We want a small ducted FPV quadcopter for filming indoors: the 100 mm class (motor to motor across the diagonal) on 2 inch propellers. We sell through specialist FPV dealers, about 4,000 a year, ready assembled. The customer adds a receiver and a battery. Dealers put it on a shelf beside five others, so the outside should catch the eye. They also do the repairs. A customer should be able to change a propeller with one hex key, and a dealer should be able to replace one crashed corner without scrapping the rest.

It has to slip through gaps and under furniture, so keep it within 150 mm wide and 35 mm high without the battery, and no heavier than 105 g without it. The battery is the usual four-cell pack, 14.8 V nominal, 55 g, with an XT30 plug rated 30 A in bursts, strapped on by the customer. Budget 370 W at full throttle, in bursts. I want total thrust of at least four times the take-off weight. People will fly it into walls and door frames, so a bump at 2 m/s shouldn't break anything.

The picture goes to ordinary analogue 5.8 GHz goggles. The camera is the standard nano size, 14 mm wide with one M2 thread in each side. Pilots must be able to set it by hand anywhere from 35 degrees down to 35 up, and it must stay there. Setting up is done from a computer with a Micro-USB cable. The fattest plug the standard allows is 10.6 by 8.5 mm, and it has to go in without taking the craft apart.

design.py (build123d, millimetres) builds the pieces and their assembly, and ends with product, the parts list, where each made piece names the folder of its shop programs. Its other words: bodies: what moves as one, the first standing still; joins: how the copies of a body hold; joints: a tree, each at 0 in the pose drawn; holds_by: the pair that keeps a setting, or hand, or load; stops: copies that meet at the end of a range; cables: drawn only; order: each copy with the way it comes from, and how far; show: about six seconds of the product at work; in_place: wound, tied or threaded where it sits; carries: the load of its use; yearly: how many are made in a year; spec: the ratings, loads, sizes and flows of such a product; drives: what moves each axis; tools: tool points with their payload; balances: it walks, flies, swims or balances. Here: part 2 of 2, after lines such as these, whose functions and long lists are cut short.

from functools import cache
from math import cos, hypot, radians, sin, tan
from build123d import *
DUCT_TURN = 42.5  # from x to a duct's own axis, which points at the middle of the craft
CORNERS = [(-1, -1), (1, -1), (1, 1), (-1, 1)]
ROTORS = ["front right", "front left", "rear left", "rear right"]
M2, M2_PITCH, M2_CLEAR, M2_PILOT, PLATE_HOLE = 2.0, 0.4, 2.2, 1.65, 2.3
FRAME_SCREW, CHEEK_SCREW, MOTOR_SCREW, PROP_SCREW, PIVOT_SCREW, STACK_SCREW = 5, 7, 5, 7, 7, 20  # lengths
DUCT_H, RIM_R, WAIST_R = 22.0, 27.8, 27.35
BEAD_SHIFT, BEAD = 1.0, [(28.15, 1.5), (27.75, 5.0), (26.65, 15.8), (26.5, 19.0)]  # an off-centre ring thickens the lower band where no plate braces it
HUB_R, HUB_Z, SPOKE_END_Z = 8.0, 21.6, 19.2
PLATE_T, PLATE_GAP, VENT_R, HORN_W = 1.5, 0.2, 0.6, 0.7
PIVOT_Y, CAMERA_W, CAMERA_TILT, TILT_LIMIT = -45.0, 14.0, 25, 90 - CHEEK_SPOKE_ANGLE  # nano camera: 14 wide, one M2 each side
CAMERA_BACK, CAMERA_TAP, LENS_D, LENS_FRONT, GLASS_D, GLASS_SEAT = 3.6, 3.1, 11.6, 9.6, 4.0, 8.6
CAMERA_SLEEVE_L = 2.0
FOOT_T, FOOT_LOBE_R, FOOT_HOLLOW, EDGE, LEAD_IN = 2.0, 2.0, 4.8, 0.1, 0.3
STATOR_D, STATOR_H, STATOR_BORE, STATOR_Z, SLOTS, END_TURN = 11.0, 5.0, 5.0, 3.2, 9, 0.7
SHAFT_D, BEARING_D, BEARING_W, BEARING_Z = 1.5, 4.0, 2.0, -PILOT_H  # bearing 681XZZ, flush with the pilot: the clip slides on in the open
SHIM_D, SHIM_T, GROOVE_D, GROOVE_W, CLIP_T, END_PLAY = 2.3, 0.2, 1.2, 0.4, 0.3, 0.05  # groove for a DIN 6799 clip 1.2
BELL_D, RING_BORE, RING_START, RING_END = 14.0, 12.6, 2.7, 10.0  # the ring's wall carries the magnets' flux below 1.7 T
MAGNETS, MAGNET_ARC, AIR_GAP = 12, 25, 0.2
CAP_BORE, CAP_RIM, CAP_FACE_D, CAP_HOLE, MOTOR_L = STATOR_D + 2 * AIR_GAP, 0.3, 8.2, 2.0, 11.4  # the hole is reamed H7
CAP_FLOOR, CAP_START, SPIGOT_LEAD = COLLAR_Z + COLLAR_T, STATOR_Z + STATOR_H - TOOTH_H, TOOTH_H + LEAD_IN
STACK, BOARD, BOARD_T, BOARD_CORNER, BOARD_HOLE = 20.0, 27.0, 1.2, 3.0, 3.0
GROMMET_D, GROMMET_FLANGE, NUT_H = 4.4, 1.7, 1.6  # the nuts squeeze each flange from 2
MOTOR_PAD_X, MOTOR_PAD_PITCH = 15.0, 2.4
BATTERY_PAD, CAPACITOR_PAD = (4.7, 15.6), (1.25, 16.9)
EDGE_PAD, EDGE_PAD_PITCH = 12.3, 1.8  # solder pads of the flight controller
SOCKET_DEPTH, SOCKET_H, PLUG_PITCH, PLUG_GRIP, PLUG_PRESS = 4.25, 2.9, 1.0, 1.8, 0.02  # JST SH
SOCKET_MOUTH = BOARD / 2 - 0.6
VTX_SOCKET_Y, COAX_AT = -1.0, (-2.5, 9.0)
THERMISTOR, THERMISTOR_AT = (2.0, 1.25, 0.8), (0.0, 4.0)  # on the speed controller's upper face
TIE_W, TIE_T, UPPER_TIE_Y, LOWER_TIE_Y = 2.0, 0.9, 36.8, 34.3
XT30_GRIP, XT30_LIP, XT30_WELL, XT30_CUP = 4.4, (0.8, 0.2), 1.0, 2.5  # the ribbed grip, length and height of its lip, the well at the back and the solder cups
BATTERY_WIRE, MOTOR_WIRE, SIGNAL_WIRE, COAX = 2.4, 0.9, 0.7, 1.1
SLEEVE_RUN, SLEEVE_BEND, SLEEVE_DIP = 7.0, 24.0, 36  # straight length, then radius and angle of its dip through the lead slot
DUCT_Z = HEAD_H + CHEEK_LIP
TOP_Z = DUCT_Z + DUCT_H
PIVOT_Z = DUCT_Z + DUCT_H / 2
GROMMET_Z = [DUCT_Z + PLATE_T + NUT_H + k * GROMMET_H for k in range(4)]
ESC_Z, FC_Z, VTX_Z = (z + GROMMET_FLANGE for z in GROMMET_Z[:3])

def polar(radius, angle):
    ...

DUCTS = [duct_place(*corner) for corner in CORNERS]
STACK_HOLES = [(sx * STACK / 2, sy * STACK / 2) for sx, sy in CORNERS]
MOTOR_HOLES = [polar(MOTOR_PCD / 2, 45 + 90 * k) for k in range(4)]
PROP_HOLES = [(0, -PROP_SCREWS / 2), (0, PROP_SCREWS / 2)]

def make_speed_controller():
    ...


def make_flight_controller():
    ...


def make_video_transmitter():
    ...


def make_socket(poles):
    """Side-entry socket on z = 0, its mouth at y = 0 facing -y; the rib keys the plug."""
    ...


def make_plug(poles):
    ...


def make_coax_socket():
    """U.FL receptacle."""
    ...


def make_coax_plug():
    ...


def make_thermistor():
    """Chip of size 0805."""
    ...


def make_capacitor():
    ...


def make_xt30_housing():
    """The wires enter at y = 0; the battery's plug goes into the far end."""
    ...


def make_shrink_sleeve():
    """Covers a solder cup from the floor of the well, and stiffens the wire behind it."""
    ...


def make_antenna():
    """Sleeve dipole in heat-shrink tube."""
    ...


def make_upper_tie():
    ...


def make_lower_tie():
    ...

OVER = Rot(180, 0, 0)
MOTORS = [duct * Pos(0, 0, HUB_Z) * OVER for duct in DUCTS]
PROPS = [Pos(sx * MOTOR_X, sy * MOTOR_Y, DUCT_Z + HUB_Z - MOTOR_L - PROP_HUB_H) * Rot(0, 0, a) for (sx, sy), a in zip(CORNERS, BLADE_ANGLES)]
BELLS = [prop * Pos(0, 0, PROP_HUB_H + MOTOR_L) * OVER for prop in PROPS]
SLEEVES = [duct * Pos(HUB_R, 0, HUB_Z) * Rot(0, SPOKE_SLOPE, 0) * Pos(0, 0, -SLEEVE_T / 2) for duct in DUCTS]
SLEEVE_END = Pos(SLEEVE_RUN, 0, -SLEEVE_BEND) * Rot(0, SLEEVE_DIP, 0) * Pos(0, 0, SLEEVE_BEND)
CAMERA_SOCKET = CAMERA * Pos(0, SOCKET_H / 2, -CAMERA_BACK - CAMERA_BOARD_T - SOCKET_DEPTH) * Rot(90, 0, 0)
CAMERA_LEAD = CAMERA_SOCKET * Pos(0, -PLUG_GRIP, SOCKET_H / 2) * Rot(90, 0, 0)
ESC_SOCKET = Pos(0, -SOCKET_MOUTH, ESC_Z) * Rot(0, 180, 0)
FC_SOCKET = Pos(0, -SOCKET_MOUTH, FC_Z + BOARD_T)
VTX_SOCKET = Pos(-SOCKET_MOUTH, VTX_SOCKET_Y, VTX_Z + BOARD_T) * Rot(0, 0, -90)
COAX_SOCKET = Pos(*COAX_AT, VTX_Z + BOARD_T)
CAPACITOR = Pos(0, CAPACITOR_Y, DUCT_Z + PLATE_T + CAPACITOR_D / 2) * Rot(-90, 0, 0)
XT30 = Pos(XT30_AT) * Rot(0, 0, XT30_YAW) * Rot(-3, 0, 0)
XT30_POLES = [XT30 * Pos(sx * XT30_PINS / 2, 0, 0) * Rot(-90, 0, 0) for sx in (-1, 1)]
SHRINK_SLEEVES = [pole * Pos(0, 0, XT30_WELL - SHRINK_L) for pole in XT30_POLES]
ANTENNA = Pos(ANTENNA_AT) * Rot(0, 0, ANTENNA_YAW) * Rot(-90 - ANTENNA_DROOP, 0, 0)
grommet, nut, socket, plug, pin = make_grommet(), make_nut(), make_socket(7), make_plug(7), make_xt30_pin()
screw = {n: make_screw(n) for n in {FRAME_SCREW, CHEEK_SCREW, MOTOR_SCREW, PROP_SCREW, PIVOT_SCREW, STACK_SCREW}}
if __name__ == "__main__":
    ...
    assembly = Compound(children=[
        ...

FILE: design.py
        *[at * Pos(x, y) * OVER * screw[PROP_SCREW] for at in PROPS for x, y in PROP_HOLES],  # Propeller screw
        *[Pos(x, y, DUCT_Z) * OVER * screw[STACK_SCREW] for x, y in STACK_HOLES],  # Stack screw
        *[Pos(x, y, z) * nut for z in (DUCT_Z + PLATE_T, GROMMET_Z[3]) for x, y in STACK_HOLES],  # Stack nut
        *[Pos(x, y, z) * grommet for z in GROMMET_Z[:3] for x, y in STACK_HOLES],  # Grommet
        Pos(0, 0, ESC_Z) * make_speed_controller(),  # Speed controller-1
        Pos(*THERMISTOR_AT, ESC_Z + BOARD_T) * make_thermistor(),  # Thermistor-1
        Pos(0, 0, FC_Z) * make_flight_controller(),  # Flight controller-1
        Pos(0, 0, VTX_Z) * make_video_transmitter(),  # Video transmitter-1
        *[at * socket for at in (ESC_SOCKET, FC_SOCKET)],  # Harness socket
        *[at * plug for at in (ESC_SOCKET, FC_SOCKET)],  # Harness plug
        VTX_SOCKET * make_socket(4),  # Video socket-1
        VTX_SOCKET * make_plug(4),  # Video plug-1
        COAX_SOCKET * make_coax_socket(),  # Coax socket-1
        COAX_SOCKET * make_coax_plug(),  # Coax plug-1
        CAPACITOR * make_capacitor(),  # Capacitor-1
        XT30 * make_xt30_housing(),  # Battery plug-1
        *[at * pin for at in XT30_POLES],  # Battery plug pin
        SHRINK_SLEEVES[0] * make_shrink_sleeve(),  # Red shrink sleeve-1
        SHRINK_SLEEVES[1] * make_shrink_sleeve(),  # Black shrink sleeve-1
        ANTENNA * make_antenna(),  # Antenna-1
        Pos(0, UPPER_TIE_Y, TOP_Z) * make_upper_tie(),  # Upper cable tie-1
        Pos(0, LOWER_TIE_Y, DUCT_Z) * make_lower_tie(),  # Lower cable tie-1
    ])


# ---------------------------------------------------------------- product


def copies(name, first, last=None):
    return [f"{name}-{k}" for k in range(first, (last or first) + 1)]


def station(place, point, way, body="frame"):
    """A point of a cable and its direction there, given in the coordinates of place."""
    at = (place * Pos(point)).position
    return [body, list(at), list(((place * Pos(point) * Pos(way)).position - at).normalized())]


def wire(d, colour, *stations):
    return {"d": d, "finish": f"{colour} plastic", "through": list(stations)}


HERE = Pos(0, 0, 0)
MOTOR_PADS = [[(sx * MOTOR_PAD_X, sy * (2.5 - k) * MOTOR_PAD_PITCH) for k in range(3)] for sx, sy in CORNERS]
SIDE_PADS = [(-EDGE_PAD, (k - 3.5) * EDGE_PAD_PITCH) for k in range(8)]


def motor_wires():
    """In their sleeve along the inner spokes and through the pillar, down past the boards' corners, and under the USB plug's way to the pads."""
    low = ESC_Z + BOARD_T + MOTOR_WIRE / 2
    for (sx, sy), duct, sleeved, pads in zip(CORNERS, DUCTS, SLEEVES, MOTOR_PADS):
        for k, pad in enumerate(pads):
            across = sx * sy * (k - 1) * (MOTOR_WIRE + 0.1)
            yield wire(MOTOR_WIRE, "black", station(duct, (4.2, across, HUB_Z - STATOR_Z + END_TURN + 0.3), (1, 0, 0.8)),
                       *(station(sleeved * at, (0, across, 0), (1, 0, 0)) for at in (HERE, Pos(SLEEVE_RUN, 0, 0), SLEEVE_END)),
                       station(HERE, (sx * (15.0 + 1.1 * k), sy * (11.0 - 0.9 * k), 12.5 - 0.2 * k), (sx * 0.15 * k, -sy * 0.5, -1)),
                       *[station(HERE, (sx * (15.4 + 1.1 * k), sy * (7.4 - 1.0 * k), low + 0.2), (-sx * 0.1, -sy, -0.2))] * bool(k),
                       station(HERE, (*pad, low), (-sx * bool(k), -sy, -0.1)))


def stack_harness():
    middle = (ESC_Z + FC_Z + BOARD_T) / 2
    for k, colour in enumerate(("black", "red", "white", "blue", "white", "blue", "yellow")):
        x = (k - 3) * PLUG_PITCH
        yield wire(SIGNAL_WIRE, colour, station(ESC_SOCKET, (-x, -PLUG_GRIP, SOCKET_H / 2), (0, -1, 0)),
                   station(HERE, (x, -SOCKET_MOUTH - PLUG_GRIP - 5, middle), (0, 0, 1)), station(FC_SOCKET, (x, -PLUG_GRIP, SOCKET_H / 2), (0, 1, 0)))


def camera_wires():
    """From the plug in a slack loop, and between the upper two boards to the pads."""
    for k, colour in enumerate(("yellow", "red", "black")):
        yield wire(SIGNAL_WIRE, colour, *(station(CAMERA_LEAD, ((k - 1) * PLUG_PITCH, 0, z), (0, 0, 1), "camera") for z in (0, CAMERA_SLEEVE_L)),
                   station(HERE, (3.0 + k, -27.5 + 0.4 * k, 11.5), (0.3, 0.4, 1)), station(HERE, (0, -25.5 + 0.9 * k, 18.5), (-1, 0.4, 0.1)),
                   station(HERE, (-6.9 + 0.75 * k, -18.0, 17.0), (0, 1, -0.3)), station(HERE, (-6.9 + 0.75 * k, -10.0, VTX_Z - 1.4), (0, 1, -0.05)),
                   station(HERE, (*SIDE_PADS[k], FC_Z + BOARD_T + SIGNAL_WIRE / 2), (-1, 0, -0.15)))


def video_wires():
    """A short loop on the right side, from the plug down to the pads."""
    for k, colour in enumerate(("green", "yellow", "red", "black")):
        x, y = SIDE_PADS[3 + k]
        yield wire(SIGNAL_WIRE, colour, station(VTX_SOCKET, ((1.5 - k) * PLUG_PITCH, -PLUG_GRIP, SOCKET_H / 2), (0, -1, 0)),
                   station(HERE, (-18.5, (y + VTX_SOCKET_Y + (k - 1.5) * PLUG_PITCH) / 2, VTX_Z), (0, 0.4, -1)), station(HERE, (x, y, FC_Z + BOARD_T + SIGNAL_WIRE / 2), (1, 0, 0)))


def tail_wires():
    under_tie = TOP_Z - PLATE_T - BATTERY_WIRE / 2 - 0.05
    for sx, colour, x, sleeve, pole in zip((-1, 1), ("red", "black"), (-2.85, -0.3), SHRINK_SLEEVES, XT30_POLES):
        yield wire(BATTERY_WIRE, colour, station(HERE, (sx * BATTERY_PAD[0], BATTERY_PAD[1], ESC_Z + BOARD_T + BATTERY_WIRE / 2), (0, 1, 0.2)),
                   station(HERE, (sx * 3.3, 25.0, 17.5), (-sx * 0.3, 1, 0.9)), station(HERE, (x, UPPER_TIE_Y - TIE_W / 2, under_tie), (0, 1, 0)),
                   station(HERE, (x - 1.1 + 0.4 * sx, 45.0, under_tie), (-0.22, 1, 0)), station(sleeve, (0, 0, 0), (0, 0, 1)), station(pole, (0, 0, -XT30_CUP), (0, 0, 1)))
        yield wire(0.6, colour, station(HERE, (sx * CAPACITOR_PAD[0], CAPACITOR_PAD[1], ESC_Z + BOARD_T + 0.3), (0, 1, 0.1)), station(CAPACITOR, (sx * CAPACITOR_PAD[0], 0, 0), (0, 0, 1)))
    yield wire(COAX, "black", station(COAX_SOCKET, (0, 3.5, 1.6), (0, 1, 0)), station(HERE, (-0.9, 28.0, 19.4), (0, 1, 0)),
               station(HERE, (-1.6, UPPER_TIE_Y, under_tie - BATTERY_WIRE / 2 - 0.05), (0, 1, 0)), station(ANTENNA, (0, 0, 0), (0, 0, 1)))


def button_screw(length, into_plastic=False, locked=False):
    """A locked screw jams in its thread by a fused nylon patch: the adhesive kinds would crack the ducts, propellers and camera case."""
    return {"bought": f"button head socket screw M2x{length}" + " with a nylon patch, DIN 267-28" * locked, "material": "steel", "finish": "blackened steel",
            "threads": [{"male": True, "d": M2, "pitch": -M2_PITCH if into_plastic else M2_PITCH, "from": [0, 0, 0], "to": [0, 0, -length]}]}


def tapped(start, end):
    return {"male": False, "d": M2, "pitch": M2_PITCH, "from": list(start), "to": list(end)}


def bought(name, material, finish, grams=None, **more):
    return {"bought": name, "material": material, "finish": finish, **({"grams": grams} if grams else {}), **more}


def put(names, way, travel):
    return {"put": names, "from": list(way), "travel": travel}


UP, DOWN, FORE, AFT = (0, 0, 1), (0, 0, -1), (0, -1, 0), (0, 1, 0)


def propeller_copy(n):
    return f"Propeller CW-{(n + 1) // 2}" if n % 2 else f"Propeller CCW-{n // 2}"


def rotor_parts(n):
    return [f"Bell cap-{n}", f"Flux ring-{n}", f"Motor shaft-{n}", f"Shaft clip-{n}", propeller_copy(n), *copies("Rotor magnet", MAGNETS * (n - 1) + 1, MAGNETS * n),
            *(c for name in ("Bearing inner ring", "Shaft washer", "Propeller screw") for c in copies(name, 2 * n - 1, 2 * n))]


def motor_joins(n):
    return [[f"Stator core-{n}", f"Motor base-{n}", "glue"], [f"Bell cap-{n}", f"Flux ring-{n}", "press"], [f"Motor shaft-{n}", f"Bell cap-{n}", "press"],
            [f"Shaft clip-{n}", f"Motor shaft-{n}", "snap"], [propeller_copy(n), f"Motor shaft-{n}", "press"],
            *([c, f"Motor base-{n}", "press"] for c in copies("Bearing outer ring", 2 * n - 1, 2 * n)),
            *([c, f"Motor shaft-{n}", "press"] for c in copies("Bearing inner ring", 2 * n - 1, 2 * n)),  # a push fit: with the clip off the bell pulls out
            [f"Lead sleeve-{n}", f"Duct-{n}", "glue"],
            *([c, f"Flux ring-{n}", "glue"] for c in copies("Rotor magnet", MAGNETS * (n - 1) + 1, MAGNETS * n))]


def pod_steps(n):
    """A bell, a motor round it, and the motor in its duct. Each bell is balanced on its shaft with a dab of putty inside the ring"""
    clip_way = station(BELLS[n - 1], (0, 0, 0), (-1, 0, 0))[2]
    return [{"group": f"bell {n}", "steps": [{"put": [f"Bell cap-{n}"]}, put([f"Flux ring-{n}"], UP, 8), put(copies("Rotor magnet", MAGNETS * (n - 1) + 1, MAGNETS * n), UP, 8),
                                             put([f"Motor shaft-{n}"], UP, 14), put([f"Shaft washer-{2 * n}"], UP, 12)]},
            {"group": f"motor {n}", "steps": [{"put": [f"Motor base-{n}"]}, put([f"Bearing outer ring-{2 * n - 1}", f"Bearing inner ring-{2 * n - 1}"], UP, 5),
                                              put([f"Bearing outer ring-{2 * n}", f"Bearing inner ring-{2 * n}"], DOWN, 5),
                                              put([f"Stator core-{n}", f"Stator winding-{n}"], DOWN, 9), put([f"@bell {n}"], DOWN, 14),
                                              put([f"Shaft washer-{2 * n - 1}"], UP, 4), put([f"Shaft clip-{n}"], clip_way, 8)]},
            {"group": f"pod {n}", "steps": [{"put": [f"Duct-{n}"]}, put([f"@motor {n}"], DOWN, 26), put(copies("Motor screw", 4 * n - 3, 4 * n), UP, 8),
                                            {"put": [f"Lead sleeve-{n}"], "in_place": "threaded"}]}]


def board_steps(group, board, n, fittings):
    return {"group": group, "steps": [{"put": [board]}, *fittings, put(copies("Grommet", 4 * n - 3, 4 * n), UP, 6)]}


CAMERA_UNIT, STATOR_UNIT, XT30_UNIT = "nano FPV camera 14 x 14, 5 V 0.5 W", "wound stator 1105, 9 slots, 5000 rpm/V, 14.8 V 6 A", "plug XT30U-M, 30 A"
CAMERA_PARTS = ["Camera case-1", "Camera lens-1", "Camera glass-1", "Camera board-1", "Camera socket-1"]
CAMERA_LEAD_UNIT, CAMERA_LEAD_PARTS = "sleeved lead with a plug JST SHR-03V-S", ["Camera plug-1", "Camera lead sleeve-1"]
BATTERY_LEAD = ["Battery plug-1", *copies("Battery plug pin", 1, 2)]

product = {
    "name": "Ducted FPV cinewhoop quadcopter, 100 mm",
    "yearly": 4000,
    "pieces": {
        "Lower plate": {"folder": "lower_plate", "material": "phenolic laminate", "finish": "#26272b plastic"},
        "Upper plate": {"folder": "upper_plate", "material": "phenolic laminate", "finish": "#26272b plastic"},
        "Duct": {"folder": "duct", "material": "PC-ABS", "finish": "chrome"},
        "Cheek": {"folder": "cheek", "material": "PA6", "finish": "black plastic"},
        "Propeller CW": {"folder": "propeller_cw", "material": "PC", "finish": "#f5301e plastic"},
        "Propeller CCW": {"folder": "propeller_ccw", "material": "PC", "finish": "#f5301e plastic"},
        "Motor base": {"folder": "motor_base", "material": "aluminium 7075-T6", "finish": "black anodised aluminium", "threads": [tapped((x, y, 0), (x, y, FOOT_T)) for x, y in MOTOR_HOLES]},
        "Bell cap": {"folder": "bell_cap", "material": "aluminium 7075-T6", "finish": "black anodised aluminium", "threads": [tapped((x, y, MOTOR_L), (x, y, CAP_FLOOR)) for x, y in PROP_HOLES]},
        "Flux ring": {"folder": "flux_ring", "material": "free-cutting steel 11SMnPb30", "finish": "blackened steel"},
        "Motor shaft": {"folder": "motor_shaft", "material": "stainless steel 420", "finish": "stainless steel"},
        "Speed controller": {"folder": "speed_controller", "material": "FR4", "finish": "#a3161c plastic"},
        "Flight controller": {"folder": "flight_controller", "material": "FR4", "finish": "#a3161c plastic"},
        "Video transmitter": {"folder": "video_transmitter", "material": "FR4", "finish": "#a3161c plastic"},
        "Stator core": bought(STATOR_UNIT, "electrical steel M270-35A", "grey steel", 1.4),
        "Stator winding": bought(STATOR_UNIT, "copper", "copper", 0.8),
        "Rotor magnet": bought(f"arc magnet N52SH {RING_BORE:g} x {STATOR_D + 2 * AIR_GAP:g} x {STATOR_H:g}, {MAGNET_ARC} degrees", "steel", "nickel"),
        "Bearing outer ring": bought("ball bearing 681XZZ 1.5x4x2", "steel", "steel", 0.1),
        "Bearing inner ring": bought("ball bearing 681XZZ 1.5x4x2", "steel", "steel", 0.04),
        "Shaft washer": bought(f"shim washer {SHAFT_D}x{SHIM_D}x{SHIM_T}", "brass", "brass"),
        "Shaft clip": bought("E-clip DIN 6799 1.2", "spring steel", "blackened steel", flexible=True),
        "Lead sleeve": bought("heat-shrink sleeve 3.2", "rubber", "black rubber", 0.05, flexible=True),
        "Frame screw": button_screw(FRAME_SCREW, into_plastic=True),
        "Cheek screw": button_screw(CHEEK_SCREW, into_plastic=True),
        "Pivot screw": button_screw(PIVOT_SCREW, locked=True),
        "Motor screw": button_screw(MOTOR_SCREW, locked=True),
        "Propeller screw": button_screw(PROP_SCREW, locked=True),
        "Stack screw": button_screw(STACK_SCREW),
        "Stack nut": bought("nylon nut M2", "PA6", "black plastic", threads=[tapped((0, 0, 0), (0, 0, NUT_H))]),
        "Grommet": bought("damping grommet M2 for a 3 hole", "silicone", "black rubber"),
        "Camera case": bought(CAMERA_UNIT, "ABS", "black plastic", 0.6, threads=[tapped((sx * CAMERA_W / 2, 0, 0), (sx * (CAMERA_W / 2 - CAMERA_TAP), 0, 0)) for sx in (-1, 1)]),
        "Camera lens": bought(CAMERA_UNIT, "ABS", "black plastic", 0.8),
        "Camera glass": bought(CAMERA_UNIT, "glass", "#151a22 plastic", 0.05),
        "Camera board": bought(CAMERA_UNIT, "FR4", "black plastic", 0.45),
        "Camera socket": bought(CAMERA_UNIT, "PA6", "#e3d2b0 plastic"),  # JST BM03B-SRSS-TB
        "Camera plug": bought(CAMERA_LEAD_UNIT, "PA6", "white plastic"),
        "Camera lead sleeve": bought(CAMERA_LEAD_UNIT, "silicone", "black rubber"),
        "Harness socket": bought("socket JST SM07B-SRSS-TB", "PA6", "#e3d2b0 plastic"),
        "Harness plug": bought("plug JST SHR-07V-S", "PA6", "white plastic"),
        "Video socket": bought("socket JST SM04B-SRSS-TB", "PA6", "#e3d2b0 plastic"),
        "Video plug": bought("plug JST SHR-04V-S", "PA6", "white plastic"),
        "Coax socket": bought("U.FL receptacle", "brass", "gold", 0.02),
        "Coax plug": bought("U.FL plug", "brass", "gold", 0.05),
        "Thermistor": bought("thermistor NTC 10 kohm, size 0805", "glass", "black plastic"),
        "Capacitor": bought("electrolytic capacitor 220 uF 25 V, 6.3 x 11", "aluminium", "black plastic", 0.5),
        "Battery plug": bought(XT30_UNIT, "PA6", "#fdb81e plastic", 0.3),
        "Battery plug pin": bought(XT30_UNIT, "brass", "gold", 0.25),
        "Red shrink sleeve": bought("heat-shrink sleeve 3.2, red", "rubber", "red plastic"),
        "Black shrink sleeve": bought("heat-shrink sleeve 3.2, black", "rubber", "black rubber"),
        "Antenna": bought("sleeve dipole antenna 5.8 GHz", "rubber", "black rubber", 0.7),
        "Upper cable tie": bought("cable tie 2 x 100", "PA6", "black plastic", flexible=True),
        "Lower cable tie": bought("cable tie 2 x 100", "PA6", "black plastic", flexible=True),
    },
    "bodies": {"frame": ["Lower plate-1"], **{f"{name} rotor": rotor_parts(n) for n, name in enumerate(ROTORS, 1)}, "camera": [*CAMERA_PARTS, *CAMERA_LEAD_PARTS, *copies("Pivot screw", 1, 2)]},
    "joins": [
        *(join for n in range(1, 5) for join in motor_joins(n)),
        ["Thermistor-1", "Speed controller-1", "solder"],
        ["Harness socket-1", "Speed controller-1", "solder"], ["Harness socket-2", "Flight controller-1", "solder"],
        ["Video socket-1", "Video transmitter-1", "solder"], ["Coax socket-1", "Video transmitter-1", "solder"],
        # The plugs hold by their contacts' springs and pull out by hand
        ["Harness plug-1", "Harness socket-1", "press"], ["Harness plug-2", "Harness socket-2", "press"],
        ["Video plug-1", "Video socket-1", "press"], ["Coax plug-1", "Coax socket-1", "press"], ["Camera plug-1", "Camera socket-1", "press"],
        ["Red shrink sleeve-1", "Battery plug pin-1", "press"], ["Black shrink sleeve-1", "Battery plug pin-2", "press"],  # shrunk on
        ["Upper cable tie-1", "Upper plate-1", "tie"],  # round the battery wires and the coaxial cable
        ["Lower cable tie-1", "Lower plate-1", "tie"], ["Lower cable tie-1", "Capacitor-1", "tie"],
    ],
    "joints": [
        *({"name": name, "type": "hinge", "on": "frame", "moves": f"{name} rotor", "at": list(at.position), "axis": [0, 0, -sx * sy]} for name, at, (sx, sy) in zip(ROTORS, MOTORS, CORNERS)),
        {"name": "camera tilt", "type": "hinge", "on": "frame", "moves": "camera", "at": [0, PIVOT_Y, PIVOT_Z], "axis": [-1, 0, 0],
         "range": [-TILT_LIMIT - CAMERA_TILT, TILT_LIMIT - CAMERA_TILT], "holds_by": ["Camera case-1", "Cheek-1"]},  # the pivot screws draw their faces together
    ],
    "stops": [{"joint": "camera tilt", "at": way * TILT_LIMIT - CAMERA_TILT, "between": ["Camera case-1", "Cheek-1"]} for way in (-1, 1)],
    # 5000 rpm/V gives 1.9 mN m/A: 8 mN m at 4.2 A, 12 mN m at 6.3 A, up to 50,000 rpm under load. There a propeller takes 11.8 mN m and gives 1.8 N; hovering takes 36 g a rotor, at 22,000 rpm
    "drives": [{"joint": name, "by": [f"Stator core-{n}", f"Flux ring-{n}"], "rated": 0.008, "peak": 0.012, "speed": 300000} for n, name in enumerate(ROTORS, 1)],
    "tools": [{"on": "Upper plate-1", "at": [0, 0, TOP_Z], "payload_kg": 0.055}],  # the flight battery; it and its strap are not drawn
    "carries": [{"on": ["Upper plate-1"], "newtons": 5.4}],  # the battery at 10 g
    "balances": True,
    # Rails: VBAT 14.8 V (16.8 full), capped at 370 W (25 A) by the flight controller, from the XT30 plug by two 18 AWG wires to the speed controller and the capacitor.
    #   5 V 2 A from the flight controller's converter: camera 0.1 A, video transmitter 0.7 A, logic 0.15 A, 1 A for the pads. 3.3 V from a regulator on each board.
    # Motors: each has three wires to three half bridges, a gate driver and a processor on the speed controller, which commutate and brake it.
    #   The windings' 0.76 ohm would pass 19 A at rest: the processors ramp the duty with the speed and cut a stalled motor.
    #   All four read the thermistor and turn the throttle down when the board runs hot.
    # Stack harness, 7 wires: ground, VBAT, four throttle signals, current from the shunt. Gyroscope and accelerometer: on the flight controller.
    # Camera, 3 wires: video, 5 V, ground. Video transmitter, 4 wires: control on UART 1, video, 5 V, ground. Antenna: coaxial cable.
    # There is no stop button and no fuse: the flight controller watches the pack's voltage and current, disarms on command or on loss
    #   of the link, and the plug isolates. The buyer adds the receiver, on UART 2 at the flight controller's rear pads.
    # The flight controller's USB socket is reached between the left ducts, by a plug of the standard's largest size.
    "cables": [*motor_wires(), *stack_harness(), *camera_wires(), *video_wires(), *tail_wires()],
    "order": [
        *(step for n in range(1, 5) for step in pod_steps(n)),
        board_steps("speed controller", "Speed controller-1", 1, [put(["Thermistor-1"], UP, 4), put(["Harness socket-1"], DOWN, 4), put(["Harness plug-1"], FORE, 6)]),
        board_steps("flight controller", "Flight controller-1", 2, [put(["Harness socket-2"], UP, 4)]),  # its camera and video leads are soldered on at the bench
        board_steps("video transmitter", "Video transmitter-1", 3, [put(["Video socket-1", "Coax socket-1"], UP, 4)]),
        {"group": "battery lead", "steps": [{"put": BATTERY_LEAD}, put(["Red shrink sleeve-1", "Black shrink sleeve-1"], station(XT30, (0, 0, 0), FORE)[2], 6)]},
        {"group": "nose", "steps": [{"put": CAMERA_PARTS}, put(["Cheek-1"], (-1, 0, 0), 6), put(["Cheek-2"], (1, 0, 0), 6), put(["Pivot screw-1"], (-1, 0, 0), 8), put(["Pivot screw-2"], (1, 0, 0), 8),
                                    put(CAMERA_LEAD_PARTS, station(CAMERA_SOCKET, (0, 0, 0), FORE)[2], 6)]},  # plugged just before the nose goes on; the lead reaches out of the frame
        {"put": ["Lower plate-1"]},
        put(copies("Stack screw", 1, 4), DOWN, 22),
        put(copies("Stack nut", 1, 4), UP, 20),
        put(["@speed controller"], UP, 24),
        # The speed controller's pads are soldered from above while it lies open: capacitor, battery lead, then the twelve motor wires
        put(["Capacitor-1"], UP, 20),
        {"put": ["Lower cable tie-1"], "in_place": "tied"},
        put(["@battery lead"], UP, 15),
        *(put([f"@pod {n}"], UP, 30) for n in range(1, 5)),
        put(copies("Frame screw", 1, 10), DOWN, 7),
        # From here on every lead is plugged
        put(["@flight controller"], UP, 20),
        put(["Harness plug-2"], FORE, 6),
        put(["@video transmitter"], UP, 15),
        put(copies("Stack nut", 5, 8), UP, 8),
        put(["Video plug-1"], (-1, 0, 0), 6),
        put(["Antenna-1"], AFT, 30),
        put(["Coax plug-1"], UP, 4),
        put(["Upper plate-1"], UP, 10),
        put(copies("Frame screw", 11, 20), UP, 7),
        {"put": ["Upper cable tie-1"], "in_place": "tied"},
        put(["@nose"], FORE, 25),
        put(copies("Cheek screw", 1, 2), DOWN, 8),
        put(copies("Cheek screw", 3, 4), UP, 8),
        put(copies("Propeller CW", 1, 2) + copies("Propeller CCW", 1, 2), DOWN, 14),
        put(copies("Propeller screw", 1, 8), DOWN, 13),
    ],
    "show": [
        {"move": {"camera tilt": -10 - CAMERA_TILT}, "seconds": 0.8},
        {"move": {"camera tilt": TILT_LIMIT - CAMERA_TILT}, "seconds": 0.8},
        {"move": {"camera tilt": 0, **{name: 180 for name in ROTORS}}, "seconds": 1.2},
        {"move": {name: 2520 for name in ROTORS}, "seconds": 3.5, "steady": True},
    ],
    "spec": {
        "grams": 87,
        "size": [134, None, None],
        "volts": 14.8,
        "watts": 370,
        "loads": [{"on": "Propeller CW-1", "newtons": 1.8, "way": list(UP)},  # full thrust, then 145 g stopped from 2 m/s in 10 mm
                  {"on": "Duct-1", "newtons": 30, "way": [*polar(1, DUCT_TURN), 0], "at": list((DUCTS[0] * Pos(-RIM_R, 0, DUCT_H - PLATE_T)).position)},
                  {"on": "Duct-2", "newtons": 30, "way": [*polar(1, 180 - DUCT_TURN), 0], "at": list((DUCTS[1] * Pos(-BEAD[0][0] - BEAD_SHIFT, 0, PLATE_T)).position)},
                  {"on": "Cheek-1", "newtons": 30, "way": list(AFT)}],
    },
}
